Subject: Small pneumatic swivel drive for our assembly cells

We build small-parts assembly cells and need a pneumatic rotary drive to turn a gripper or workpiece between two set positions. We expect to buy 3,000 a year and aim to pay no more than 140 euros each.

The swing is 180°. Each end must be adjustable, 100° inward and 10° outward, and repeat within 0.1°. Theoretical torque should be 0.4 N m at 6 bar. Supply is 3 to 8 bar from our own 5/2 valve and throttles. Our light gripper (1.2 kg cm²) must run at 2.1 cycles a second. The heaviest tool, 1 kg and 20 kg cm², may take 1 s for each swing. We also press parts in against the flange at rest: 1,100 N pushing, 260 N pulling.

The drives stand in rows, so each may be at most 42 mm wide, 31 mm high and 105 mm long, air fittings not counted, and 280 g. The fitter reaches only the front; air arrives at the back. Ends are set from the front, and whatever wears there must come out that way. Halls can drop to -10 °C, with dust and oil mist.

It must fit our plates: two fixings 44 mm apart, M4 from below or M3 through from above, with 7 mm centring sleeves on both faces. Tools use four M3 screws on a 15 mm circle, with 5 mm centring sleeves there and in the middle. A 2.5 mm cable must pass along the turning axis. Air fittings are M3. Our round 4 mm cylinder switches must fit in the body and sense both ends.

We understand that your works welds, bends, laser-cuts, grinds, mills, turns and hobs gears, and that you buy castings, sintered parts, extrusions, plastic and rubber mouldings, springs, heat treatment and coatings from regular suppliers.

---

**What the tools ask of the drive**

Accelerating over half the swing and braking over the other half, the light gripper needs 4π/0.24² = 218 rad/s², or 0.026 N m. The heavy tool at 0.97 s needs about the same. So acceleration is easy, and stopping is the hard part.

At mean speed the light gripper carries ½ × 0.00012 × 13.1² = 0.010 J, and the heavy tool at 0.97 s also carries 0.010 J. At the light gripper's speed the heavy tool would carry 0.17 J. The throttle setting must therefore follow the inertia, and I size the stops for throttled loads. My estimate of the hardest meeting of piston and stop is 800 N, still to be tested.

An end error of 0.1° on a small pinion is only hundredths of a millimetre or less, so rubber alone cannot set the end.

**Two racks around one pinion**

A vane drive would fit: with radii of 4 and 12 mm, a vane 10.4 mm long gives 0.4 N m. But it has to seal around square corners, and its adjustable ends need a separate arm and stops.

A single rack on the same pinion needs a 14.1 mm bore. With the same floor for air ways and the same bearing above, the flange rises 4.1 mm to 32 mm, over the 31 mm limit. It also needs a stop at each end, and the fitter reaches only one.

Two opposed racks solve both problems. Each stops at the front for one direction of swing, so both stop screws sit on the front face. With 10 mm bores each piston gives 78.5 mm² × 0.6 MPa = 47 N. On a pitch radius of 4.2 mm the pair gives 2 × 47.1 × 4.2 = 396 N mm. An 8 mm bore would need a radius of 6.6 mm. Stroke and rack would each grow by about 7.4 mm, and the drive would pass 105 mm.

**Feeding four chambers from the back**

If only the rear chambers had air, one rack would push at a time and the torque would halve to 0.20 N m. Each port therefore feeds one rear chamber and the diagonally opposite front one.

A gallery under each cylinder carries air forward, and three slanted drillings link the two sides. Five 2 mm balls and two 4 mm balls, pressed in, close the openings. This avoids outside tubes, for which the width leaves only 4.6 mm. The closest wall between the two circuits is 1 mm, between the lower crossing and the right cylinder.

**A body that comes from a die**

The price aim rules out milling the outside and two switch slots from solid. A die casting would risk pores opening into the honed cylinders. I choose an extrusion in aluminium 6063-T6, 37.4 × 27.2 mm and 74 mm long. The 4.3 mm slots come with the profile and let a switch slide in from the end.

Air ways are drilled while the piece is solid. It is then milled, honed and anodised. Where a seal must pass an opening on its way in, the cylinder widens to 10.6 mm, more than the seal's free 10.45 mm, with 15° ramps.

**Carrying a press load in 5 mm of height**

Two slim 7 mm ball bearings would take 14 mm and put the flange near 37 mm. One crossed-roller ring, 20 × 31 × 5 mm, takes push, pull and tilt, with 2.9 kN static axial capacity.

Push goes through the flange shoulder and rollers to a housing shoulder. Pull goes through a snap ring, the rollers, a shim and an eared plate 2.5 mm thick to two M3 screws, 130 N each. The shim is picked from 0.15 to 0.3 mm so that the plate just nips the outer ring.

The ring has no seals. A 27.2 mm rim under the flange covers the rollers and runs in a step of the plate with 0.25 mm gaps, filled with grease. A sintered bronze bush steadies the lower end.

**Teeth, and why the shaft is in two pieces**

The pinion has module 0.7 and 12 teeth. Fewer than 17 teeth would be undercut without a profile shift; 12 need at least 0.30, and I use 0.4. Three teeth make a quarter turn, so the mesh is right with any load hole in front.

On a one-piece shaft the hob would run into the hub above the teeth. I make the pinion separately, with a 7.03 mm spigot, thinner than its 7.21 mm root circle. It is pressed into a 7 mm seat, and a hexagon clocks it and backs the fit. This keeps the teeth on our own hobbing machine, which also serves the price.

Pinion and racks are stainless 420, hardened to 46 HRC, with about 1,200 MPa yield. An 800 N blow makes 800 × 4.2 = 3.4 N m and an estimated 435 MPa at a tooth root. Fatigue under repeated blows is still to be worked out.

**Ends that are soft, then hard**

Each stop is an M6 × 0.5 screw. One turn moves the rack 0.5 mm and the end by 6.8°. A nitrile cushion stands 2.7 mm out of its tip and brakes the last 37°; then the rack meets the steel rim. The rim is 5.4 mm outside and 4.4 mm inside, so 800 N gives 104 MPa.

The cushion must not hold the rack off the rim at 3 bar. Both pistons together then push 2 × 23.6 = 47 N before friction. I estimate 33 N left after it, and 31 N for the hardest cushion at -10 °C. Even with 80 Shore A held within 5, that 2 N margin is too thin to show seating; a failed test means a softer cushion.

For 0.1° the rack must repeat within 0.007 mm. Side play of 0.03 mm could shift the mesh by 0.03 × tan 20° = 0.011 mm. The acetal guide rings, turned to 9.97 mm, leave that much play, so the limit is kept only if tooth force pushes each rack to the same side every time.

**Bought parts and switches**

Bearing, bush, seals, O-rings, bonded washers, circlips, snap ring, magnets, balls and plate screws are bought. A 5 × 2 mm magnet stands 1.4 mm out of each rack's rear end, clear of the steel, beside its slot. The drive has no cable of its own. A 3 mm passage leaves room for the customer's.

**Putting it together and resetting it**

Balls and bush go in first. The racks, with magnets, guides and seals, enter from the rear on a gauge that holds them at mid-stroke, teeth inward. The shaft, with pinion, bearing and snap ring fitted, is lowered into mesh. Shim, plate and screws follow, then plugs and circlips, then the stop screws.

To set an end, the fitter slackens the nut, turns the screw with a 3 mm key and locks it at 1 N m. The whole screw comes out forward for a new cushion.

**Check against the request**

- Torque: 0.396 N m theoretical, met as rounded to 0.4. Shaft torque after friction is to be tested.
- Swing and adjustment: met, 180°, with 100° inward and 10° outward at each end.
- Repeatability of 0.1°: to be tested.
- 2.1 cycles a second with 1.2 kg cm², and 1 s with 20 kg cm²: torque suffices, 0.03 N m against 0.20 N m at 3 bar; air flow and end blows are to be tested.
- Supply of 3 to 8 bar: seating at 3 bar and tightness at 8 bar are to be tested.
- Push of 1,100 N: met along the axis, against 2.9 kN in the bearing; off-centre pushes are to be tested.
- Pull of 260 N: bearing and screws carry it along the axis; how far the two-eared plate lifts is to be tested.
- Size: met, 37.4 mm wide, 27.9 mm high and 91.9 mm long with a stop fully out, against 42, 31 and 105 mm.
- Mass: met, under 250 g against 280 g.
- Setting the ends and changing cushions from the front, air at the back: met.
- Mounting, tool pattern, M3 air threads and cable: met, with fixings 44 mm apart, tool screws on a 15 mm circle and a 3 mm passage for the 2.5 mm cable.
- Switches: they fit the slots; sensing is to be tested.
- Cold, dust and oil mist: to be tested.
- Price: not costed; 140 euros at 3,000 a year must be checked before release. The extruded body and hobbed pinion serve it.

Some weak spots stay open. The heavy tool run without throttling can make the teeth yield; the buyer has yet to confirm throttling for each tool, or the drive needs its own fixed throttles. Even when throttled, an end blow loads the roller ring to an estimated 1 kN equivalent, against 1.29 kN static. Shock usually asks for a factor of 2 to 3, so the blow must come down or a stronger ring go in. A stop screw backed out too far lets the rack hit the cylinder floor, 15° past the nominal end; the setting instructions must allow only 1.5 turns out.

design.py (build123d, millimetres) builds the pieces and their assembly, and ends with product, the parts list, where each made piece names the folder of its shop programs. Its other words: bodies: what moves as one, the first standing still; joins: how the copies of a body hold; joints: a tree, each at 0 in the pose drawn; after: joints that move first; holds_by: the pair that keeps a setting, or hand, or load; flexible: thin and springy; stops: copies that meet at the end of a range; couples: gears, screws, belts and cables; order: each copy with the way it comes from, and how far; show: about six seconds of the product at work; stands: false if it is held, hung or bolted down; mounted: what a wall, door or bench holds; comes_out: pulls right out; bends: pressed aside as the other moves; carries: the load of its use; yearly: how many are made in a year; spec: the ratings, loads, sizes and flows of such a product; drives: what moves each axis; tools: tool points with their payload.

FILE: design.py
"""Twin-piston pneumatic swivel drive: 10 mm bores, 180 degrees, 0.4 N m at 6 bar."""
from math import acos, atan2, cos, pi, radians, sin, sqrt, tan

from build123d import *


# Housing profile; the shaft stands at x = y = 0 and the stop screws point to -y
WIDTH, HEIGHT, SIDE_R, CORNER_R = 37.4, 27.2, 40, 0.4
FRONT, REAR = -35.7, 38.3
EDGE, LEAD = 0.2, 0.3  # broken edges and lead-in chamfers
SLOT_X, SLOT_Z, SLOT_D, SLOT_MOUTH = 15.2, 6.8, 4.3, 3.1  # C-slots for round 4 mm proximity switches

# Mounting: M4 from below or M3 through from above, on 7 mm centring sleeves (H7)
MOUNT_PITCH, MOUNT_CORE = 44, 3.3
MOUNTS = [(0, -MOUNT_PITCH / 2), (0, MOUNT_PITCH / 2)]
SLEEVE_D, SLEEVE_DEPTH = 7, 1.6
HEAD_D, HEAD_DEPTH = 6, 5.5  # room for an ISO 4762 M3 head
MOUNT_THREAD, MOUNT_THREAD_DEPTH = 4, 8

# Cylinders
BORE_X, BORE_Z, BORE_D = 7.5, 10.9, 10  # H7, honed to Ra 0.3 for the seals
BORE_END, BORE_DRILL, REAM_SHORT = -29.2, 9.8, 0.5  # a rack meets this floor 15 degrees past its nominal end
# Wherever a seal passes an opening on its way in, the cylinder is wider than the free seal, and each step is a ramp
EASED_D, RAMP_ANGLE, EASED_Y, WINDOW_HALF = 10.6, 15, 26.1, 4.9
MOUTH_D, CLIP_Y, CLIP_GROOVE_D, CLIP_GROOVE_W, CLIP_T = 11, 36.3, 11.4, 1.1, 1  # DIN 472 11 x 1
RAMP_SLOPE = tan(radians(RAMP_ANGLE))
SEAL_RAMP, PLUG_RAMP = (EASED_D - BORE_D) / 2 / RAMP_SLOPE, (CLIP_GROOVE_D - EASED_D) / 2 / RAMP_SLOPE
O_BORE, O_CORD, O_GROOVE_D, O_GROOVE_W = 8, 1.5, 8.2, 2  # O-ring 8 x 1.5 squeezed by a fifth
PLUG_PLAY, PLUG_LEN, PLUG_LAND, PLUG_EDGE = 0.06, 4.7, 0.9, 0.15
PLUG_D, PLUG_HEAD_D, PLUG_Y = EASED_D - PLUG_PLAY, MOUTH_D - PLUG_PLAY, CLIP_Y - PLUG_LEN
PLUG_CONE = (PLUG_LEN - PLUG_RAMP, PLUG_LEN - PLUG_RAMP + (PLUG_HEAD_D - PLUG_D) / 2 / RAMP_SLOPE)  # it stops on the ramp

# Air ways: steps of (diameter, depth from the mouth)
PORT_Z, PORT_THREAD, PORT_DEPTH, PORT = 20, 3, 4.5, [(2.5, 14)]  # an M3 port above each plug, with room for a 7 mm throttle
WAY_D = 1.8
LINK_Y, LINK_SLANT, LINK = 30, 40, [(WAY_D, 17)]  # drilled through the plug's seat and the cylinder's roof into the port
BALL_D, BALL_SEAT, BALL_SINK = 2, (1.9, 2), 1.1  # pressed 0.1 tight into a reamed mouth, a ball seals metal on metal
GALLERY_BALL_D, GALLERY_SEAT, GALLERY_SINK = 4, (3.92, 3.5), 2.1
GALLERY_X, GALLERY_Z, GALLERY = 11.2, 3.2, [GALLERY_SEAT, (3.8, 48), (2.5, 66.5)]  # the wide step guides the shank of the short drill that ends it
UPPER_Y, UPPER_Z, LOWER_Y, LOWER_Z = 28.3, 12.4, 30.4, 2.1
UPPER_SLANT, UPPER_SWEEP, UPPER_WAY = -22, 5, [BALL_SEAT, (WAY_D, 24.6)]  # swept toward the front, it passes the lower way behind 2 mm of wall
LOWER_SLANT, LOWER_WAY = 9, [BALL_SEAT, (WAY_D, 24.6)]
LEFT_SLANT, LEFT_WAY = 5, [BALL_SEAT, (WAY_D, 14.5)]  # from the left side through that gallery to the upper way's end
LEFT_Y = UPPER_Y - UPPER_WAY[-1][1] * sin(radians(UPPER_SWEEP))
RISER_Y, RISER = -27.5, [BALL_SEAT, (WAY_D, 8.5)]

# Retaining plate
PLATE_R, PLATE_BORE, PLATE_GAP = 15.5, 24.6, 0.3  # the gap is 0.1 wider than a milled outline needs, for the laser
EAR_Y, EAR_R, BLEND_R = 18, 3.9, 7
EAR_X = PLATE_R - EAR_R
EARS = [(EAR_X, -EAR_Y), (-EAR_X, EAR_Y)]
PLATE_T = 2.5
PLATE_Z = HEIGHT - PLATE_T
SCREW_D, SCREW_LEN, SCREW_CLEAR, SCREW_SINK = 3, 8, 3.4, 6.72  # ISO 10642 M3 x 8
M3_CORE, SCREW_TAP_DEPTH, SCREW_DRILL_DEPTH = 2.5, 6.5, 7.5
SHIM_BORE, SHIM_D, SHIM_T = 28, 30.8, 0.2  # picked from 0.15 to 0.3 so that the plate just nips the outer ring, on which it lies flat

# Bearings: bore, outside, width, inner ring's outside, outer ring's inside
MAIN = (20, 31, 5, 23.6, 26.4)  # slim crossed-roller ring, static load 1.29 kN radial and 2.9 kN axial
LOWER, BUSH_OVERSIZE = (6, 9, 6), 0.03  # ISO 2795 bush, r7 outside
MAIN_TOP = PLATE_Z - SHIM_T
MAIN_Z, BUSH_Z = MAIN_TOP - MAIN[2], 0.6
MAIN_SEAT, LOWER_SEAT = MAIN[1], LOWER[1]  # both H7
RELIEF_D, RELIEF_Z, PINION_ROOM, OUTLET_D = 27, 17, 10.6, 7.8  # the room pilots the pinion's tips before they meet the racks
SNAP_GROOVE_D, SNAP_GROOVE_W, SNAP_T, SNAP_W = 19.2, 1.3, 1.2, 1.75  # snap ring SW 20

# Flanged shaft: four M3 holes and five seats for 5 mm centring sleeves (H7)
FLANGE_D, FLANGE_TOP, FLANGE_EDGE_R = 24, 27.9, 0.5
LOAD_CIRCLE, LOAD_THREAD, RECESS_D, RECESS_DEPTH, PASSAGE_D = 15, 3, 5, 1.3, 3
LOAD_HOLES = [(LOAD_CIRCLE / 2 * cos(k * pi / 2), LOAD_CIRCLE / 2 * sin(k * pi / 2)) for k in range(4)]
RECESS_EDGE = 0.1
LOAD_TAP_DEPTH, LOAD_DRILL_DEPTH = 6, 7
SHOULDER_D, SHOULDER_H, HUB_Z, BOSS_D, BOSS_Z = 22.5, 0.3, 17.4, 10, 15.8
# The shield, a rim under the flange, roofs the rollers and runs in a step of the plate: a greased labyrinth
SHIELD_D, SHIELD_T, SHIELD_GAP = 27.2, 0.6, 0.25
SHIELD_Z = MAIN_TOP + SHOULDER_H
STEP_D, STEP_DEPTH = SHIELD_D + 2 * SHIELD_GAP, SHIELD_Z + SHIELD_T + SHIELD_GAP - PLATE_Z
HUB_D, JOURNAL_D = MAIN[0] + 0.01, LOWER[0] - 0.03  # k5, and e7 to run and float in the bush
UNDERCUT_W, UNDERCUT_DEPTH = 1, 0.2  # run-out for the grinding wheel

# The pinion is pressed into the flanged shaft, so that the hob runs out at both ends; a hexagon clocks it and backs the fit
SEAT_D, SEAT_DEPTH, SPIGOT_TIGHT, SPIGOT_LEN = 7, 4.6, 0.03, 4.4
SEAT_TAPER = UNDERCUT_W  # the seat's mouth is tapered so deep that the hexagon has entered before the fit grips
HEX_AF, HEX_PLAY, HEX_LEN, HEX_LEAD, CHIP_ROOM = 5.5, 0.04, 4.4, 0.3, 0.6
SPIGOT_D, PINION_TOP = SEAT_D + SPIGOT_TIGHT, BOSS_Z + SPIGOT_LEN + HEX_LEN
HEX_END = PINION_TOP + EDGE

# Rack and pinion, 46 HRC throughout. Three teeth make a quarter turn, so the mesh is right whichever load hole is put in front
MODULE, TEETH, SHIFT, PRESSURE_ANGLE, BACKLASH = 0.7, 12, 0.4, 20, 0.03
SHAFT_END, PINION_FROM, PINION_LEAD = 0.5, 6.9, 0.6
PITCH_R, TOOTH_PITCH = MODULE * TEETH / 2, pi * MODULE
TIP_R, ROOT_R = PITCH_R + MODULE * (SHIFT + 1), PITCH_R + MODULE * (SHIFT - 1.25)
RACK_LINE = BORE_X - PITCH_R - SHIFT * MODULE  # from the piston's axis
MM_PER_DEG = radians(PITCH_R)

# Rack piston, along its own z from the middle of its teeth: the nose meets the stop screw, the tail carries the magnet
RACK_D, RACK_NOSE, RACK_TAIL, RACK_GAPS = 9.6, 21.5, 20.6, 10
KEY_FLAT = 2  # on the tail, level with the teeth: the setting gauge keys on it
GUIDE_AT, GUIDE_GROOVE_D, GUIDE_GROOVE_W = 12.4, 8.2, 2.4
GUIDE_D, GUIDE_W, GUIDE_SLIT = 9.97, 2.2, 1  # side play would shift the end positions
SEAL_AT, SEAL_GROOVE_D, SEAL_GROOVE_W, SEAL_GROOVE_R, SEAL_W, SEAL_FREE_D = 15.7, 6, 2, 0.5, 1.8, 10.45
# Magnetised along the rack and standing clear of its steel: one zone of 5 mT in the slot, under 2 mT elsewhere
MAGNET_D, MAGNET_T, MAGNET_POCKET, MAGNET_SINK = 5, 2, 5.05, 0.6

# End stops: one turn of M6 x 0.5 moves an end position by 6.8 degrees
STOP_D, STOP_PITCH, STOP_LEN = 6, 0.5, 24.8
SOCKET_AF, SOCKET_SINK = 3.05, 3.3  # for a 3 mm hexagon key
SOCKET_DEPTH, SOCKET_DRILL, SOCKET_DRILL_DEPTH = 3.5, 3, 5
CUSHION_BORE, CUSHION_DEPTH = 4, 16.5
CUSHION_D, CUSHION_PROUD = 3.3, 2.7  # as fitted, it brakes the last 37 degrees
CUSHION_SHORE_A = 80  # within 5: soft enough for 3 bar to seat the rack on the screw's rim at -10 C
CUSHION_GROWTH = 0.3  # the bore squeezes the foot longer, so the cushion is moulded and drawn that much short
CUSHION_FOOT_D, CUSHION_FOOT, CUSHION_VENT_R, CUSHION_VENTS = 4.5, 2, 0.5, 3
NUT_AF, NUT_H, COLLAR_D, COLLAR_H, COLLAR_R, NUT_SINK = 8, 3.8, 9.3, 1.3, 0.4, 6.6  # a thin jam nut, tightened to 1 N m
WASHER_D, WASHER_T = 9.6, 1.3
WASHER_BORE, LIP_BORE = 7.8, 5.3  # the lip reaches under the thread's 5.39 root and shuts its spiral

# Motion
SWING, ADJUST_IN, ADJUST_OUT, CUSHIONED = 180, 100, 10, 37  # each end can be set from -100 to +10 degrees
POSE = 4.5
ENDS = (-SWING / 2 - POSE, SWING / 2 - POSE)  # as the stops are set
WIDEST = (ENDS[0] - ADJUST_OUT, ENDS[1] + ADJUST_OUT)
STOP_Y = -RACK_NOSE - SWING / 2 * MM_PER_DEG  # the stop screws' tips

# The greatest inertia and the greatest speed are separate ratings. Exhaust throttles hold the pistons back; the throttled air and the cushion
# brake the load, and the steel stop takes the rest.
LEAST_SWING_TIME = {1.2: 0.24, 5: 0.48, 20: 0.97}  # seconds, by the load's kg cm2; 0.24 s is 2.1 Hz
END_BLOW = 800  # newtons, the most with which a rack then meets its stop

UP = (Align.CENTER, Align.CENTER, Align.MIN)


def side_x(z):
    """Half the housing's width at height z."""
    return WIDTH / 2 - SIDE_R + sqrt(SIDE_R**2 - (z - HEIGHT / 2) ** 2)


def slanted(side, y, z, slant, sweep=0):
    """Mouth and direction of a drilling that enters the right (1) or left (-1) side, slanted upward and swept toward the front."""
    return Vector(side * side_x(z), y, z), Vector(-side * cos(radians(slant)), -tan(radians(sweep)), sin(radians(slant))).normalized()


# Right port: link, right rear chamber, upper way, left way, left gallery, riser, left front chamber.
# Left port: link, left rear chamber, lower way, right gallery, riser, right front chamber.
LINK_Z = BORE_Z + EASED_D / 2 - (REAR - LINK_Y) * tan(radians(LINK_SLANT))
PORTS = [(Vector(x, REAR, PORT_Z), Vector(0, -1, 0), PORT) for x in (BORE_X, -BORE_X)]
LINKS = [(Vector(x, REAR, LINK_Z), Vector(0, -cos(radians(LINK_SLANT)), sin(radians(LINK_SLANT))), LINK) for x in (BORE_X, -BORE_X)]
GALLERIES = [(Vector(x, REAR, GALLERY_Z), Vector(0, -1, 0), GALLERY) for x in (GALLERY_X, -GALLERY_X)]
PLUGGED_WAYS = [
    (*slanted(1, UPPER_Y, UPPER_Z, UPPER_SLANT, UPPER_SWEEP), UPPER_WAY),
    (*slanted(1, LOWER_Y, LOWER_Z, LOWER_SLANT), LOWER_WAY),
    (*slanted(-1, LEFT_Y, LOWER_Z, LEFT_SLANT), LEFT_WAY),
    *[(Vector(x, RISER_Y, 0), Vector(0, 0, 1), RISER) for x in (GALLERY_X, -GALLERY_X)],
]


def turned(points, plane=Plane.XY):
    """A solid of revolution about the plane's normal, from (radius, height) corners."""
    with BuildPart(mode=Mode.PRIVATE) as solid:
        with BuildSketch(Plane.XZ):
            with BuildLine():
                Polyline(*points, close=True)
            make_face()
        revolve(axis=Axis.Z)
    return plane * solid.part


def drilling(mouth, way, steps, point=118):
    """What stepped drills take away, each ending in its point."""
    slope, corners = tan(radians(90 - point / 2)), [(0, -1), (steps[0][0] / 2, -1)]
    for (d, depth), (next_d, _) in zip(steps, [*steps[1:], (0, 0)]):
        corners += [(d / 2, depth), (next_d / 2, depth + (d - next_d) / 2 * slope)]
    return turned(corners, Plane(mouth, z_dir=way))


def housing_section():
    """The extruded profile, in x and z."""
    with BuildSketch(mode=Mode.PRIVATE) as section:
        half = side_x(0)
        with BuildLine():
            Line((-half, 0), (half, 0))
            ThreePointArc((half, 0), (WIDTH / 2, HEIGHT / 2), (half, HEIGHT))
            Line((half, HEIGHT), (-half, HEIGHT))
            ThreePointArc((-half, HEIGHT), (-WIDTH / 2, HEIGHT / 2), (-half, 0))
        make_face()
        with BuildSketch(mode=Mode.SUBTRACT):
            with Locations((SLOT_X, SLOT_Z)):
                Circle(SLOT_D / 2)
                Rectangle(SLOT_D, SLOT_MOUTH, align=(Align.MIN, Align.CENTER))
            mirror(about=Plane.YZ)
        fillet([v for v in section.vertices() if abs(v.X) > SLOT_X + EDGE], CORNER_R)
    return section.sketch


def plate_outline(grow=0.0):
    """A disc with two ears: each has a straight flank along the housing's edge and a hollow one toward the middle."""
    disc, ear, blend = PLATE_R + grow, EAR_R + grow, BLEND_R - grow
    centre = Vector(*EARS[0])
    far, near = disc + blend, ear + blend
    angle = atan2(centre.Y, centre.X) - acos((far**2 + centre.length**2 - near**2) / (2 * far * centre.length))
    hollow = Vector(cos(angle), sin(angle)) * far
    on_disc, on_ear = hollow * (disc / far), centre + (hollow - centre) * (ear / near)
    with BuildSketch(mode=Mode.PRIVATE) as outline:
        with BuildLine():
            for s in (1, -1):
                Line((s * disc, 0), (s * disc, -s * EAR_Y))
                TangentArc((s * disc, -s * EAR_Y), on_ear * s, tangent=(0, -s))
                RadiusArc(on_ear * s, on_disc * s, -blend)
                RadiusArc(on_disc * s, (-s * disc, 0), disc)
        make_face()
    return outline.sketch


def make_housing():
    with BuildPart() as housing:
        with BuildSketch(Plane.XZ.offset(-REAR)):
            add(housing_section())
        extrude(amount=REAR - FRONT)
        ends = housing.faces().filter_by(Axis.Y)
        chamfer(ends.edges(), EDGE)

        # Cylinder bores with stop thread, eased window, plug seat and circlip groove
        bore, eased = BORE_D / 2, EASED_D / 2
        for x in (BORE_X, -BORE_X):
            add(turned([
                (0, FRONT), (STOP_D / 2, FRONT), (STOP_D / 2, BORE_END), (BORE_DRILL / 2, BORE_END),
                (BORE_DRILL / 2, BORE_END + REAM_SHORT), (bore, BORE_END + REAM_SHORT),
                (bore, -WINDOW_HALF - SEAL_RAMP), (eased, -WINDOW_HALF), (eased, WINDOW_HALF), (bore, WINDOW_HALF + SEAL_RAMP),
                (bore, EASED_Y - SEAL_RAMP), (eased, EASED_Y), (eased, CLIP_Y - PLUG_RAMP),
                (CLIP_GROOVE_D / 2, CLIP_Y), (CLIP_GROOVE_D / 2, CLIP_Y + CLIP_GROOVE_W),
                (MOUTH_D / 2, CLIP_Y + CLIP_GROOVE_W), (MOUTH_D / 2, REAR - LEAD), (MOUTH_D / 2 + LEAD, REAR), (0, REAR),
            ], Plane((x, 0, BORE_Z), x_dir=(0, 0, 1), z_dir=(0, 1, 0))), mode=Mode.SUBTRACT)

        # Plate pocket, bearing seats and pinion room
        with BuildSketch(Plane.XY.offset(PLATE_Z)):
            add(plate_outline(PLATE_GAP))
        extrude(amount=PLATE_T, mode=Mode.SUBTRACT)
        seat_top = BUSH_Z + LOWER[2]
        add(turned([
            (0, 0), (OUTLET_D / 2 + EDGE, 0), (OUTLET_D / 2, EDGE), (OUTLET_D / 2, BUSH_Z), (LOWER_SEAT / 2, BUSH_Z),
            (LOWER_SEAT / 2, seat_top - LEAD), (LOWER_SEAT / 2 + LEAD, seat_top), (PINION_ROOM / 2, seat_top),
            (PINION_ROOM / 2, RELIEF_Z - LEAD), (PINION_ROOM / 2 + LEAD, RELIEF_Z), (RELIEF_D / 2, RELIEF_Z),
            (RELIEF_D / 2, MAIN_Z), (MAIN_SEAT / 2, MAIN_Z), (MAIN_SEAT / 2, PLATE_Z - EDGE), (MAIN_SEAT / 2 + EDGE, PLATE_Z), (0, PLATE_Z),
        ]), mode=Mode.SUBTRACT)
        for x, y in EARS:
            add(drilling((x, y, PLATE_Z), (0, 0, -1), [(SCREW_D, SCREW_TAP_DEPTH), (M3_CORE, SCREW_DRILL_DEPTH)], 140), mode=Mode.SUBTRACT)

        # Mounting holes
        for x, y in MOUNTS:
            add(turned([
                (0, 0), (SLEEVE_D / 2 + EDGE, 0), (SLEEVE_D / 2, EDGE), (SLEEVE_D / 2, SLEEVE_DEPTH), (MOUNT_THREAD / 2, SLEEVE_DEPTH),
                (MOUNT_THREAD / 2, MOUNT_THREAD_DEPTH), (MOUNT_CORE / 2, MOUNT_THREAD_DEPTH), (MOUNT_CORE / 2, HEIGHT - HEAD_DEPTH),
                (HEAD_D / 2, HEIGHT - HEAD_DEPTH), (HEAD_D / 2, HEIGHT - SLEEVE_DEPTH), (SLEEVE_D / 2, HEIGHT - SLEEVE_DEPTH),
                (SLEEVE_D / 2, HEIGHT - EDGE), (SLEEVE_D / 2 + EDGE, HEIGHT), (0, HEIGHT),
            ], Plane((x, y, 0))), mode=Mode.SUBTRACT)

        # Air ways and port threads
        for mouth, way, steps in PORTS:
            add(drilling(mouth, way, [(PORT_THREAD, PORT_DEPTH), *steps]), mode=Mode.SUBTRACT)
        for mouth, way, steps in LINKS + GALLERIES + PLUGGED_WAYS:
            add(drilling(mouth, way, steps), mode=Mode.SUBTRACT)
    return housing.part


def pinion_outline():
    """Involute teeth, with a gap on the x axis."""
    alpha = radians(PRESSURE_ANGLE)
    base = PITCH_R * cos(alpha)
    half = (TOOTH_PITCH / 2 + 2 * SHIFT * MODULE * tan(alpha) - BACKLASH) / (2 * PITCH_R)

    def flank(r):
        a = acos(min(base / r, 1))
        return half + (tan(alpha) - alpha) - (tan(a) - a)

    def polar(r, angle):
        return r * cos(angle), r * sin(angle)

    radii = [base + (TIP_R - base) * (k / 5) ** 1.5 for k in range(6)]
    step = 2 * pi / TEETH
    with BuildSketch(mode=Mode.PRIVATE) as outline:
        with BuildLine():
            for middle in [(k + 0.5) * step for k in range(TEETH)]:
                for s in (-1, 1):
                    Line(polar(ROOT_R, middle + s * flank(base)), polar(base, middle + s * flank(base)))
                    Spline(*[polar(r, middle + s * flank(r)) for r in radii])
                ThreePointArc(polar(TIP_R, middle - flank(TIP_R)), polar(TIP_R, middle), polar(TIP_R, middle + flank(TIP_R)))
                ThreePointArc(polar(ROOT_R, middle + flank(base)), polar(ROOT_R, middle + step / 2), polar(ROOT_R, middle + step - flank(base)))
        make_face()
    return outline.sketch


def make_pinion():
    journal, spigot, hex_z = JOURNAL_D / 2, SPIGOT_D / 2, BOSS_Z + SPIGOT_LEN
    with BuildPart() as pinion:
        add(turned([
            (0, SHAFT_END), (journal - LEAD, SHAFT_END), (journal, SHAFT_END + LEAD), (journal, PINION_FROM - UNDERCUT_W),
            (journal - UNDERCUT_DEPTH, PINION_FROM - UNDERCUT_W), (journal - UNDERCUT_DEPTH, PINION_FROM),
            (spigot - UNDERCUT_DEPTH, PINION_FROM), (spigot - UNDERCUT_DEPTH, BOSS_Z + UNDERCUT_W), (spigot, BOSS_Z + UNDERCUT_W),
            (spigot, hex_z - EDGE), (spigot - EDGE, hex_z), (spigot - EDGE, PINION_TOP - 2 * HEX_LEAD), (spigot - EDGE - 2 * HEX_LEAD, PINION_TOP), (0, PINION_TOP),
        ]))
        with BuildSketch(Plane.XY.offset(hex_z)):
            Circle(SPIGOT_D)
            RegularPolygon((HEX_AF - HEX_PLAY) / 2, 6, major_radius=False, mode=Mode.SUBTRACT)
        extrude(amount=HEX_LEN, mode=Mode.SUBTRACT)

        # Teeth, chamfered below to slide into mesh
        with BuildSketch(Plane.XY.offset(PINION_FROM)):
            add(pinion_outline())
        extrude(amount=BOSS_Z - PINION_FROM)
        add(turned([(TIP_R - PINION_LEAD, PINION_FROM), (TIP_R + PINION_LEAD, PINION_FROM), (TIP_R + PINION_LEAD, PINION_FROM + 2 * PINION_LEAD)]), mode=Mode.SUBTRACT)
        with Locations((0, 0, PINION_TOP)):
            Hole(PASSAGE_D / 2)
    return pinion.part


def make_flanged_shaft():
    hub, boss, snap_z, seat_z = HUB_D / 2, BOSS_D / 2, MAIN_Z - SNAP_GROOVE_W, BOSS_Z + SEAT_DEPTH
    with BuildPart() as shaft:
        add(turned([
            (0, seat_z + HEX_LEAD), (HEX_AF / 2, seat_z + HEX_LEAD), (HEX_AF / 2 + HEX_LEAD, seat_z), (SEAT_D / 2, seat_z),
            (SEAT_D / 2, BOSS_Z + SEAT_TAPER), (SEAT_D / 2 + LEAD, BOSS_Z), (boss, BOSS_Z), (boss, HUB_Z),
            (hub - LEAD, HUB_Z), (hub, HUB_Z + LEAD), (hub, snap_z), (SNAP_GROOVE_D / 2, snap_z),
            (SNAP_GROOVE_D / 2, MAIN_Z), (hub, MAIN_Z), (hub, MAIN_TOP - UNDERCUT_W), (hub - UNDERCUT_DEPTH, MAIN_TOP - UNDERCUT_W),
            (hub - UNDERCUT_DEPTH, MAIN_TOP), (SHOULDER_D / 2, MAIN_TOP), (SHOULDER_D / 2, SHIELD_Z), (SHIELD_D / 2, SHIELD_Z),
            (SHIELD_D / 2, SHIELD_Z + SHIELD_T), (FLANGE_D / 2, SHIELD_Z + SHIELD_T), (FLANGE_D / 2, FLANGE_TOP), (0, FLANGE_TOP),
        ]))
        fillet(shaft.edges().filter_by(GeomType.CIRCLE).sort_by(Axis.Z)[-1], FLANGE_EDGE_R)

        # Hexagon socket for the pinion, with room for the broach's chips
        add(drilling((0, 0, seat_z), (0, 0, 1), [(HEX_AF, HEX_END + CHIP_ROOM - seat_z)], 140), mode=Mode.SUBTRACT)
        with BuildSketch(Plane.XY.offset(seat_z)):
            RegularPolygon(HEX_AF / 2, 6, major_radius=False)
        extrude(amount=HEX_END - seat_z, mode=Mode.SUBTRACT)

        # Passage, load threads and centring seats
        with Locations((0, 0, FLANGE_TOP)):
            Hole(PASSAGE_D / 2)
            with Locations((0, 0), *LOAD_HOLES):
                CounterSinkHole(RECESS_D / 2, RECESS_D / 2 + RECESS_EDGE, RECESS_DEPTH, 90)
        for x, y in LOAD_HOLES:
            add(drilling((x, y, FLANGE_TOP), (0, 0, -1), [(LOAD_THREAD, LOAD_TAP_DEPTH), (M3_CORE, LOAD_DRILL_DEPTH)], 140), mode=Mode.SUBTRACT)
    return shaft.part


def make_retaining_plate():
    with BuildPart() as plate:
        with BuildSketch():
            add(plate_outline())
            Circle(PLATE_BORE / 2, mode=Mode.SUBTRACT)
        extrude(amount=PLATE_T)
        under, top = plate.faces().filter_by(Axis.Z).sort_by(Axis.Z)
        chamfer(under.outer_wire().edges(), LEAD)
        chamfer(top.inner_wires()[0].edges(), EDGE)
        Cylinder(STEP_D / 2, STEP_DEPTH, align=UP, mode=Mode.SUBTRACT)
        with Locations(*[(x, y, PLATE_T) for x, y in EARS]):
            CounterSinkHole(SCREW_CLEAR / 2, SCREW_SINK / 2, counter_sink_angle=90)
    return plate.part


def make_bearing_shim():
    with BuildPart() as shim:
        with BuildSketch():
            Circle(SHIM_D / 2)
            Circle(SHIM_BORE / 2, mode=Mode.SUBTRACT)
        extrude(amount=SHIM_T)
    return shim.part


def make_rack_piston():
    """A piston at each end and teeth toward +x between them; the nose is at +z."""
    r, tip, root = RACK_D / 2, RACK_LINE + MODULE, RACK_LINE - 1.25 * MODULE

    def end(length):
        corners = []
        for at, d, w in ((GUIDE_AT, GUIDE_GROOVE_D, GUIDE_GROOVE_W), (SEAL_AT, SEAL_GROOVE_D, SEAL_GROOVE_W)):
            corners += [(r, at), (d / 2, at), (d / 2, at + w), (r, at + w)]
        return [*corners, (r, length - LEAD), (r - LEAD, length), (0, length)]

    def gap(x):
        return TOOTH_PITCH / 4 + BACKLASH / 2 + (x - RACK_LINE) * tan(radians(PRESSURE_ANGLE))

    with BuildPart() as rack:
        add(turned([(x, -z) for x, z in reversed(end(RACK_TAIL))] + end(RACK_NOSE)))
        fillet(rack.edges().filter_by(GeomType.CIRCLE).group_by(SortBy.RADIUS)[0], SEAL_GROOVE_R)
        with BuildSketch(Plane.XZ):
            with Locations((tip, 0)):
                Rectangle(r, 2 * GUIDE_AT, align=(Align.MIN, Align.CENTER))
            with Locations((tip, -RACK_TAIL)):
                Rectangle(r, KEY_FLAT, align=(Align.MIN, Align.MIN))
            with GridLocations(0, TOOTH_PITCH, 1, RACK_GAPS):
                Polygon((root, -gap(root)), (tip, -gap(tip)), (tip, gap(tip)), (root, gap(root)), align=None)
        extrude(amount=r, both=True, mode=Mode.SUBTRACT)
        with Locations((0, 0, -RACK_TAIL)):
            Cylinder(MAGNET_POCKET / 2, MAGNET_SINK, align=UP, mode=Mode.SUBTRACT)
    return rack.part


def make_guide_ring():
    with BuildPart() as ring:
        with BuildSketch():
            Circle(GUIDE_D / 2)
            Circle(GUIDE_GROOVE_D / 2, mode=Mode.SUBTRACT)
            Rectangle(GUIDE_D, GUIDE_SLIT, align=(Align.MIN, Align.CENTER), mode=Mode.SUBTRACT)
        extrude(amount=GUIDE_W)
    return ring.part


def make_bore_plug():
    """The inner face stands on z = 0."""
    r, head, groove, lead = PLUG_D / 2, PLUG_HEAD_D / 2, O_GROOVE_D / 2, PLUG_EDGE
    with BuildPart() as plug:
        add(turned([
            (0, 0), (r - lead, 0), (r, lead), (r, PLUG_LAND), (groove, PLUG_LAND), (groove, PLUG_LAND + O_GROOVE_W),
            (r, PLUG_LAND + O_GROOVE_W), (r, PLUG_CONE[0]), (head, PLUG_CONE[1]), (head, PLUG_LEN - lead), (head - lead, PLUG_LEN), (0, PLUG_LEN),
        ]))
    return plug.part


def make_stop_screw():
    """The tip stands on z = 0 and the key socket is on top."""
    with BuildPart() as screw:
        Cylinder(STOP_D / 2, STOP_LEN, align=UP)
        chamfer(screw.edges().filter_by(GeomType.CIRCLE), LEAD)
        with Locations(Rot(180, 0, 0)):
            CounterSinkHole(CUSHION_BORE / 2, CUSHION_BORE / 2 + EDGE, CUSHION_DEPTH, 90)
        add(drilling((0, 0, STOP_LEN), (0, 0, -1), [(SOCKET_DRILL, SOCKET_DRILL_DEPTH)], 140), mode=Mode.SUBTRACT)
        with Locations((0, 0, STOP_LEN)):
            CounterSinkHole(SOCKET_DRILL / 2, SOCKET_SINK / 2, 1, 60)
        with BuildSketch(Plane.XY.offset(STOP_LEN)):
            RegularPolygon(SOCKET_AF / 2, 6, major_radius=False)
        extrude(amount=-SOCKET_DEPTH, mode=Mode.SUBTRACT)
    return screw.part


def make_cushion():
    """The foot, on z = 0, grips the screw's bore, and its flutes let the air out from under it; the stem has room to swell."""
    length = CUSHION_DEPTH + CUSHION_PROUD - CUSHION_GROWTH
    with BuildPart() as cushion:
        Cylinder(CUSHION_FOOT_D / 2, CUSHION_FOOT, align=UP)
        Cylinder(CUSHION_D / 2, length, align=UP)
        chamfer(cushion.edges().sort_by(Axis.Z)[0], 0.5)
        fillet(cushion.edges().sort_by(Axis.Z)[-1], 0.8)
        with PolarLocations(CUSHION_FOOT_D / 2, CUSHION_VENTS):
            Cylinder(CUSHION_VENT_R, CUSHION_FOOT, align=UP, mode=Mode.SUBTRACT)
    return cushion.part


def make_lock_nut():
    """The collar stands on z = 0."""
    r = COLLAR_D / 2
    with BuildPart() as nut:
        add(turned([
            (STOP_D / 2, 0), (r, 0), (r, NUT_H - EDGE), (r - EDGE, NUT_H), (NUT_SINK / 2, NUT_H), (STOP_D / 2, NUT_H - (NUT_SINK - STOP_D) / 2),
        ]))
        fillet(nut.faces().sort_by(Axis.Z)[0].outer_wire().edges(), COLLAR_R)
        with BuildSketch(Plane.XY.offset(COLLAR_H)):
            Circle(COLLAR_D)
            RegularPolygon(NUT_AF / 2, 6, major_radius=False, mode=Mode.SUBTRACT)
        extrude(amount=NUT_H, mode=Mode.SUBTRACT)
    return nut.part


# Bought parts; seals and bush are drawn at their free size, before their seats squeeze them

def ring(inside, outside, width, edge=0.0):
    with BuildPart() as part:
        Cylinder(outside / 2, width, align=UP)
        Cylinder(inside / 2, width, align=UP, mode=Mode.SUBTRACT)
        if edge:
            chamfer(part.edges().filter_by(GeomType.CIRCLE), edge)
    return part.part


def make_main_inner_ring():
    return ring(MAIN[0], MAIN[3], MAIN[2], 0.15)


def make_main_outer_ring():
    # The rollers and their cage are drawn as one with this ring
    _, outside, width, inner, outer = MAIN
    cage, edge, gap = 0.5, 0.15, 0.05
    with BuildPart() as part:
        add(turned([
            (outer / 2, 0), (outside / 2 - edge, 0), (outside / 2, edge), (outside / 2, width - edge), (outside / 2 - edge, width), (outer / 2, width),
            (outer / 2, width - cage), (inner / 2 + gap, width - cage), (inner / 2 + gap, cage), (outer / 2, cage),
        ]))
    return part.part


def make_lower_bush():
    return ring(LOWER[0], LOWER[1] + BUSH_OVERSIZE, LOWER[2], LEAD)


def make_snap_ring():
    with BuildPart() as snap:
        add(ring(SNAP_GROOVE_D, SNAP_GROOVE_D + 2 * SNAP_W, SNAP_T))
        Box(SNAP_GROOVE_D, 2, SNAP_T, align=(Align.MIN, Align.CENTER, Align.MIN), mode=Mode.SUBTRACT)
    return snap.part


def make_circlip():
    r, back, lug = CLIP_GROOVE_D / 2, 1.5, 1.2
    eyes = [(r - 1.9, 2.3), (r - 1.9, -2.3)]
    with BuildPart() as clip:
        with BuildSketch():
            Circle(r)
            with Locations((0.3, 0)):
                Circle(r - back + 0.3, mode=Mode.SUBTRACT)
            with Locations(*eyes):
                Circle(lug)
                Circle(lug / 2, mode=Mode.SUBTRACT)
            Rectangle(r, 2.4, align=(Align.MIN, Align.CENTER), mode=Mode.SUBTRACT)
        extrude(amount=CLIP_T)
    return clip.part


def make_piston_seal():
    """A compact seal about z = 0: a round bead outside and inside, and a waist that keeps the squeeze light. It has no lip to fold."""
    inner, outer, waist = SEAL_GROOVE_D / 2, SEAL_FREE_D / 2, 0.5
    with BuildPart() as seal:
        with BuildSketch(Plane.XZ):
            with Locations(((inner + outer) / 2, 0)):
                SlotOverall(outer - inner, SEAL_W)
                with GridLocations(0, SEAL_W + waist, 1, 2):
                    Circle(waist, mode=Mode.SUBTRACT)
        revolve(axis=Axis.Z)
    return seal.part


def make_o_ring():
    with BuildPart() as o_ring:
        Torus((O_BORE + O_CORD) / 2, O_CORD / 2)
    return o_ring.part


def make_sealing_washer():
    return ring(WASHER_BORE, WASHER_D, WASHER_T, 0.1)


def make_washer_lip():
    """The rubber that is bonded into the washer, drawn before the nut squeezes it."""
    inner, outer, proud, taper = LIP_BORE / 2, WASHER_BORE / 2, 0.12, 0.3
    bead = outer - 0.6
    with BuildPart() as lip:
        add(turned([
            (inner, taper), (bead, -proud), (outer, taper), (outer, WASHER_T - taper), (bead, WASHER_T + proud), (inner, WASHER_T - taper),
        ]))
    return lip.part


def make_magnet():
    with BuildPart() as magnet:
        Cylinder(MAGNET_D / 2, MAGNET_T, align=UP)
        chamfer(magnet.edges().filter_by(GeomType.CIRCLE), 0.15)
    return magnet.part


def make_sealing_ball():
    with BuildPart() as ball:
        Sphere(BALL_D / 2)
    return ball.part


def make_gallery_ball():
    with BuildPart() as ball:
        Sphere(GALLERY_BALL_D / 2)
    return ball.part


def make_plate_screw():
    r, head, cone, key = SCREW_D / 2, 2.95, (SCREW_SINK - SCREW_D) / 2, 2
    with BuildPart() as screw:
        add(turned([(0, 0), (head, 0), (head, head - SCREW_SINK / 2), (r, -cone), (r, 0.3 - SCREW_LEN), (r - 0.3, -SCREW_LEN), (0, -SCREW_LEN)]))
        with BuildSketch():
            RegularPolygon(key / 2, 6, major_radius=False)
        extrude(amount=-1.3, mode=Mode.SUBTRACT)
    return screw.part


if __name__ == "__main__":
    rack, guide, seal, magnet = make_rack_piston(), make_guide_ring(), make_piston_seal(), make_magnet()
    plug, o_ring, circlip = make_bore_plug(), make_o_ring(), make_circlip()
    stop, cushion, nut = make_stop_screw(), make_cushion(), make_lock_nut()
    washer, lip, ball, screw = make_sealing_washer(), make_washer_lip(), make_sealing_ball(), make_plate_screw()

    racks = [Location(Plane((side * BORE_X, side * POSE * MM_PER_DEG, BORE_Z), x_dir=(-side, 0, 0), z_dir=(0, -1, 0))) for side in (1, -1)]
    rack_ends = [place * end for place in racks for end in (Rot(0, 0, 0), Rot(180, 0, 0))]
    forward = [Pos(x, 0, BORE_Z) * Rot(90, 0, 0) for x in (BORE_X, -BORE_X)]  # z toward the front
    rearward = [Pos(x, 0, BORE_Z) * Rot(-90, 0, 0) for x in (BORE_X, -BORE_X)]
    turn = Rot(0, 0, POSE)

    assembly = Compound(children=[
        make_housing(),  # Housing-1
        Pos(0, 0, PLATE_Z) * make_retaining_plate(),  # Retaining plate-1
        *[Pos(x, y, HEIGHT) * Rot(0, 0, 40) * screw for x, y in EARS],  # Plate screw
        turn * make_flanged_shaft(),  # Flanged shaft-1
        turn * make_pinion(),  # Pinion-1
        Pos(0, 0, MAIN_Z) * make_main_inner_ring(),  # Main inner ring-1
        Pos(0, 0, MAIN_Z) * make_main_outer_ring(),  # Main outer ring-1
        Pos(0, 0, MAIN_Z - SNAP_T) * make_snap_ring(),  # Snap ring-1
        Pos(0, 0, MAIN_TOP) * make_bearing_shim(),  # Bearing shim-1
        Pos(0, 0, BUSH_Z) * make_lower_bush(),  # Lower bush-1
        *[place * rack for place in racks],  # Rack piston
        *[place * Pos(0, 0, GUIDE_AT + (GUIDE_GROOVE_W - GUIDE_W) / 2) * guide for place in rack_ends],  # Guide ring
        *[place * Pos(0, 0, SEAL_AT + SEAL_GROOVE_W / 2) * seal for place in rack_ends],  # Piston seal
        *[place * Pos(0, 0, MAGNET_SINK - RACK_TAIL - MAGNET_T) * magnet for place in racks],  # Magnet
        *[place * Pos(0, 0, PLUG_Y) * plug for place in rearward],  # Bore plug
        *[place * Pos(0, 0, PLUG_Y + PLUG_LAND + O_GROOVE_W / 2) * o_ring for place in rearward],  # O-ring
        *[place * Pos(0, 0, CLIP_Y) * Rot(0, 0, -90) * circlip for place in rearward],  # Circlip
        *[place * Pos(0, 0, -STOP_Y) * Rot(0, 0, 45) * stop for place in forward],  # Stop screw
        *[place * Pos(0, 0, CUSHION_DEPTH - STOP_Y) * Rot(180, 0, 0) * cushion for place in forward],  # Cushion
        *[place * Pos(0, 0, -FRONT) * washer for place in forward],  # Sealing washer
        *[place * Pos(0, 0, -FRONT) * lip for place in forward],  # Washer lip
        *[place * Pos(0, 0, WASHER_T - FRONT) * Rot(0, 0, angle) * nut for place, angle in zip(forward, (53, 27))],  # Lock nut
        *[Pos(mouth + way * BALL_SINK) * ball for mouth, way, _ in PLUGGED_WAYS],  # Sealing ball
        *[Pos(mouth + way * GALLERY_SINK) * make_gallery_ball() for mouth, way, _ in GALLERIES],  # Gallery ball
    ])


def numbered(name, *numbers):
    return [f"{name}-{n}" for n in numbers]


def thread(male, d, pitch, start, end):
    return {"male": male, "d": d, "pitch": pitch, "from": list(start), "to": list(end)}


def rack_parts(n):
    return [f"Rack piston-{n}", f"Magnet-{n}", *numbered("Guide ring", 2 * n - 1, 2 * n), *numbered("Piston seal", 2 * n - 1, 2 * n)]


def rack_steps(n):
    """Magnet, guide rings and seals onto one rack."""
    return [
        {"put": [f"Rack piston-{n}"]},
        {"put": [f"Magnet-{n}"], "from": [0, 1, 0], "travel": 6},
        {"put": [f"Guide ring-{2 * n - 1}"], "from": [0, -1, 0], "travel": 12},
        {"put": [f"Guide ring-{2 * n}"], "from": [0, 1, 0], "travel": 12},
        {"put": [f"Piston seal-{2 * n - 1}"], "from": [0, -1, 0], "travel": 8},
        {"put": [f"Piston seal-{2 * n}"], "from": [0, 1, 0], "travel": 8},
    ]


def stop_steps(n):
    return [
        {"put": [f"Stop screw-{n}"]},
        {"put": [f"Cushion-{n}"], "from": [0, 1, 0], "travel": 17},
        {"put": [f"Lock nut-{n}"], "from": [0, 1, 0], "travel": 15},
        {"put": [f"Sealing washer-{n}", f"Washer lip-{n}"], "from": [0, 1, 0], "travel": 15},
    ]


SIDES = [(1, 1, "right"), (2, -1, "left")]
TURNS = 360 * MM_PER_DEG / STOP_PITCH  # degrees of a stop screw for one degree of the shaft
STOPS_OPENED = {f"{name} stop": ADJUST_OUT * TURNS for _, _, name in SIDES}  # 1.5 turns out, for the widest swing of 200 degrees
STOP_OFF = 360 * STOP_LEN / STOP_PITCH  # it comes right out for a new cushion
NUT_OFF = 360 * (FRONT - STOP_Y + STOP_LEN - WASHER_T + STOP_PITCH) / STOP_PITCH
MAIN_BEARING = "crossed roller bearing CRBT205A 20 x 31 x 5"
BONDED_SEAL = "thread seal washer for M6 x 0.5, 9.6 x 1.3, NBR bonded in steel"

# Supply: compressed air, 3 to 8 bar, from the machine's 5/2 valve through throttles in the two M3 ports.
# Seen from above, the right port turns the flange clockwise and the left one anticlockwise. Nothing in the drive is electric.
product = {
    "name": "Twin-piston pneumatic swivel drive, 10 mm bore, 180 degrees",
    "yearly": 3000,
    "pieces": {
        "Housing": {"folder": "housing", "material": "aluminium 6063-T6", "finish": "anodised aluminium", "threads": [
            *[thread(False, STOP_D, STOP_PITCH, (x, FRONT, BORE_Z), (x, BORE_END, BORE_Z)) for x in (BORE_X, -BORE_X)],
            *[thread(False, PORT_THREAD, 0.5, (x, REAR, PORT_Z), (x, REAR - PORT_DEPTH, PORT_Z)) for x in (BORE_X, -BORE_X)],
            *[thread(False, SCREW_D, 0.5, (x, y, PLATE_Z), (x, y, PLATE_Z - SCREW_TAP_DEPTH)) for x, y in EARS],
            *[thread(False, MOUNT_THREAD, 0.7, (x, y, SLEEVE_DEPTH), (x, y, MOUNT_THREAD_DEPTH)) for x, y in MOUNTS]]},
        "Retaining plate": {"folder": "retaining_plate", "material": "stainless steel 420", "finish": "stainless steel"},
        "Bearing shim": {"folder": "bearing_shim", "material": "stainless spring steel 301", "finish": "stainless steel"},
        "Flanged shaft": {"folder": "flanged_shaft", "material": "stainless steel 420", "finish": "stainless steel", "threads": [
            thread(False, LOAD_THREAD, 0.5, (x, y, FLANGE_TOP - RECESS_DEPTH), (x, y, FLANGE_TOP - LOAD_TAP_DEPTH)) for x, y in LOAD_HOLES]},
        "Pinion": {"folder": "pinion", "material": "stainless steel 420", "finish": "stainless steel"},
        "Rack piston": {"folder": "rack_piston", "material": "stainless steel 420", "finish": "stainless steel"},
        "Guide ring": {"folder": "guide_ring", "material": "acetal (POM)", "finish": "white plastic", "flexible": True},
        "Bore plug": {"folder": "bore_plug", "material": "stainless steel 303", "finish": "stainless steel"},
        "Stop screw": {"folder": "stop_screw", "material": "stainless steel 420", "finish": "stainless steel",
                       "threads": [thread(True, STOP_D, STOP_PITCH, (0, 0, 0), (0, 0, STOP_LEN))]},
        "Lock nut": {"folder": "lock_nut", "material": "stainless steel 303", "finish": "stainless steel",
                     "threads": [thread(False, STOP_D, STOP_PITCH, (0, 0, 0), (0, 0, NUT_H))]},
        "Cushion": {"folder": "cushion", "material": "rubber NBR", "finish": "black rubber"},
        "Plate screw": {"bought": "ISO10642 M3x8", "finish": "stainless steel"},
        "Main inner ring": {"bought": MAIN_BEARING, "material": "bearing steel 100Cr6", "finish": "steel", "grams": 4.8},
        "Main outer ring": {"bought": MAIN_BEARING, "material": "bearing steel 100Cr6", "finish": "steel", "grams": 10},
        "Lower bush": {"bought": "oiled sintered bronze bush ISO 2795 6 x 9 x 6", "material": "sintered bronze", "finish": "bronze", "grams": 1.4},
        "Snap ring": {"bought": "snap ring SW 20 for shafts", "material": "spring steel", "finish": "blackened steel", "grams": 1, "flexible": True},
        "Circlip": {"bought": "circlip DIN 472 11 x 1", "material": "stainless spring steel 301", "finish": "stainless steel", "grams": 0.3, "flexible": True},
        "Piston seal": {"bought": "compact pneumatic piston seal 10 x 6 x 1.8, NBR", "material": "rubber NBR", "finish": "black rubber", "grams": 0.1},
        "O-ring": {"bought": "ORING 8x1.5", "material": "rubber NBR", "finish": "black rubber"},
        "Sealing washer": {"bought": BONDED_SEAL, "material": "stainless steel 304", "finish": "stainless steel", "grams": 0.22},
        "Washer lip": {"bought": BONDED_SEAL, "material": "rubber NBR", "finish": "black rubber", "grams": 0.03},
        "Magnet": {"bought": "MAGNET 5x2"},
        "Sealing ball": {"bought": "BALL 2", "finish": "stainless steel"},
        "Gallery ball": {"bought": "BALL 4", "finish": "stainless steel"},
    },
    "bodies": {
        "housing": ["Housing-1"],
        "shaft": ["Flanged shaft-1", "Pinion-1", "Main inner ring-1", "Snap ring-1"],
        **{f"{name} rack": rack_parts(n) for n, _, name in SIDES},
        **{f"{name} stop": [f"Stop screw-{n}", f"Cushion-{n}"] for n, _, name in SIDES},
        **{f"{name} nut": [f"Lock nut-{n}"] for n, _, name in SIDES},
    },
    "joins": [
        ["Pinion-1", "Flanged shaft-1", "press"],
        ["Main inner ring-1", "Flanged shaft-1", "press"],
        ["Lower bush-1", "Housing-1", "press"],
        *[[name, "Housing-1", "press"] for name in numbered("Sealing ball", 1, 2, 3, 4, 5) + numbered("Gallery ball", 1, 2)],
        *[[name, "Housing-1", "glue"] for name in numbered("Plate screw", 1, 2)],  # thread locker
        *[[f"Magnet-{n}", f"Rack piston-{n}", "glue"] for n in (1, 2)],
        *[[f"Cushion-{n}", f"Stop screw-{n}", "press"] for n in (1, 2)],
    ],
    "joints": [
        {"name": "swivel", "type": "hinge", "on": "housing", "moves": "shaft", "at": [0, 0, MAIN_Z + MAIN[2] / 2], "axis": [0, 0, 1],
         "range": list(WIDEST), "after": STOPS_OPENED},
        *[{"name": f"{name} rack", "type": "slide", "on": "housing", "moves": f"{name} rack", "at": [side * BORE_X, 0, BORE_Z], "axis": [0, side, 0],
           "range": [end * MM_PER_DEG for end in WIDEST]} for _, side, name in SIDES],
        *[{"name": f"{name} stop", "type": "screw", "on": "housing", "moves": f"{name} stop", "at": [side * BORE_X, FRONT, BORE_Z], "axis": [0, -1, 0],
           "pitch": STOP_PITCH, "comes_out": True, "range": [-ADJUST_IN * TURNS, STOP_OFF],
           "after": {"swivel": ENDS[2 - n] - side * CUSHIONED, f"{name} nut": ADJUST_IN * TURNS},
           "holds_by": [f"Lock nut-{n}", f"Sealing washer-{n}"]} for n, side, name in SIDES],
        *[{"name": f"{name} nut", "type": "screw", "on": f"{name} stop", "moves": f"{name} nut", "at": [side * BORE_X, FRONT, BORE_Z], "axis": [0, -1, 0],
           "pitch": STOP_PITCH, "comes_out": True, "range": [-ADJUST_OUT * TURNS, NUT_OFF], "after": {f"{name} stop": ADJUST_OUT * TURNS},
           "holds_by": [f"Lock nut-{n}", f"Sealing washer-{n}"]} for n, side, name in SIDES],
    ],
    "couples": [{"follows": f"{name} rack", "drive": "swivel", "ratio": MM_PER_DEG, "between": [f"Rack piston-{n}", "Pinion-1"]} for n, _, name in SIDES],
    "stops": [{"joint": "swivel", "at": WIDEST[n - 1], "between": [f"Rack piston-{n}", f"Stop screw-{n}"]} for n in (1, 2)],
    "bends": [[f"Cushion-{n}", f"Rack piston-{n}"] for n in (1, 2)],  # squeezed along their length, not bent aside
    # Two pistons of 10 mm on a pitch radius of 4.2 mm, before friction: rated at 6 bar, peak at 8 bar.
    # The speed is the mean of 2.1 cycles a second, and holds up to 1.2 kg cm2; the full payload is throttled to 180 degrees a second (LEAST_SWING_TIME).
    "drives": [{"joint": "swivel", "by": ["Housing-1", "Rack piston-1"], "rated": 0.396, "peak": 0.527, "speed": 756, "brake": False}],
    "tools": [{"on": "Flanged shaft-1", "at": [0, 0, FLANGE_TOP], "payload_kg": 1}],
    "order": [
        {"put": ["Housing-1"]},
        *[{"put": [f"Sealing ball-{n}"], "from": list(-way), "travel": 5} for n, (_, way, _) in enumerate(PLUGGED_WAYS, 1)],
        {"put": numbered("Gallery ball", 1, 2), "from": [0, 1, 0], "travel": 6},
        {"put": ["Lower bush-1"], "from": [0, 0, 1], "travel": 30},
        # Bores, seals and teeth are greased. The setting gauge keys on each tail's flat and pushes until its shoulder meets the rear face;
        # it holds both racks at mid-stroke, teeth inward, while the shaft goes in with its load holes on the housing's axes
        *[step for n, _, name in SIDES for step in (
            {"group": f"{name} rack", "steps": rack_steps(n)},
            {"put": [f"@{name} rack"], "from": [0, 1, 0], "travel": 65})],
        {"group": "shaft", "steps": [
            {"put": ["Flanged shaft-1"]},
            {"put": ["Pinion-1"], "from": [0, 0, -1], "travel": 12},
            {"put": ["Main outer ring-1", "Main inner ring-1"], "from": [0, 0, -1], "travel": 26},
            {"put": ["Snap ring-1"], "from": [0, 0, -1], "travel": 22}]},
        {"put": ["@shaft"], "from": [0, 0, 1], "travel": 30},
        # The labyrinth is filled with grease
        {"put": ["Bearing shim-1"], "from": [0, 0, 1], "travel": 8},
        {"put": ["Retaining plate-1"], "from": [0, 0, 1], "travel": 8},
        {"put": numbered("Plate screw", 1, 2), "from": [0, 0, 1], "travel": 12},
        *[step for n, _, name in SIDES for step in (
            {"group": f"{name} plug", "steps": [{"put": [f"Bore plug-{n}"]}, {"put": [f"O-ring-{n}"], "from": [0, -1, 0], "travel": 5}]},
            {"put": [f"@{name} plug"], "from": [0, 1, 0], "travel": 10},
            {"put": [f"Circlip-{n}"], "from": [0, 1, 0], "travel": 5})],
        *[step for n, _, name in SIDES for step in (
            {"group": f"{name} stop", "steps": stop_steps(n)},
            {"put": [f"@{name} stop"], "from": [0, -1, 0], "travel": 14})],
    ],
    "show": [
        {"move": {"swivel": ENDS[1]}, "seconds": 0.8},
        {"move": {"swivel": ENDS[0]}, "seconds": 1.4},
        {"move": {"swivel": ENDS[1]}, "seconds": 1.4},
        {"move": {"swivel": ENDS[0]}, "seconds": 1.4},
        {"move": {"swivel": 0}, "seconds": 1},
    ],
    "carries": [{"on": ["Flanged shaft-1"], "newtons": 1100}],
    "stands": False,
    "mounted": ["Housing-1"],
    "spec": {
        "grams": 250,
        "size": [WIDTH, REAR - STOP_Y + STOP_LEN, FLANGE_TOP],
        "mates": [["Housing-1", "M3"], ["Housing-1", "M4"], ["Flanged shaft-1", "M3"], ["Flanged shaft-1", f"PCD {LOAD_CIRCLE}"]],
        "work": [{"drive": f"{name} rack", "by": "fluid", "out": "swivel", "travel": SWING + 2 * ADJUST_OUT, "newtons": 195, "rated": 47} for _, _, name in SIDES],
        "loads": [{"on": "Flanged shaft-1", "newtons": 260, "way": [0, 0, 1], "at": [0, 0, FLANGE_TOP]}, {"in": "Housing-1", "bar": 8},
                  {"joint": "swivel", "newton_metres": 0.53}, {"joint": "swivel", "newton_metres": END_BLOW * PITCH_R / 1000}],
        "least_swing_seconds_by_kg_cm2": LEAST_SWING_TIME,
        "flows": [{"of": "air", "bar": 8, "in": [side * BORE_X, REAR - 2, PORT_Z], "out": [-side * across * BORE_X, across * (BORE_END + 2), BORE_Z + 3], "bore": 1.2}
                  for side in (1, -1) for across in (1, -1)],
    },
}
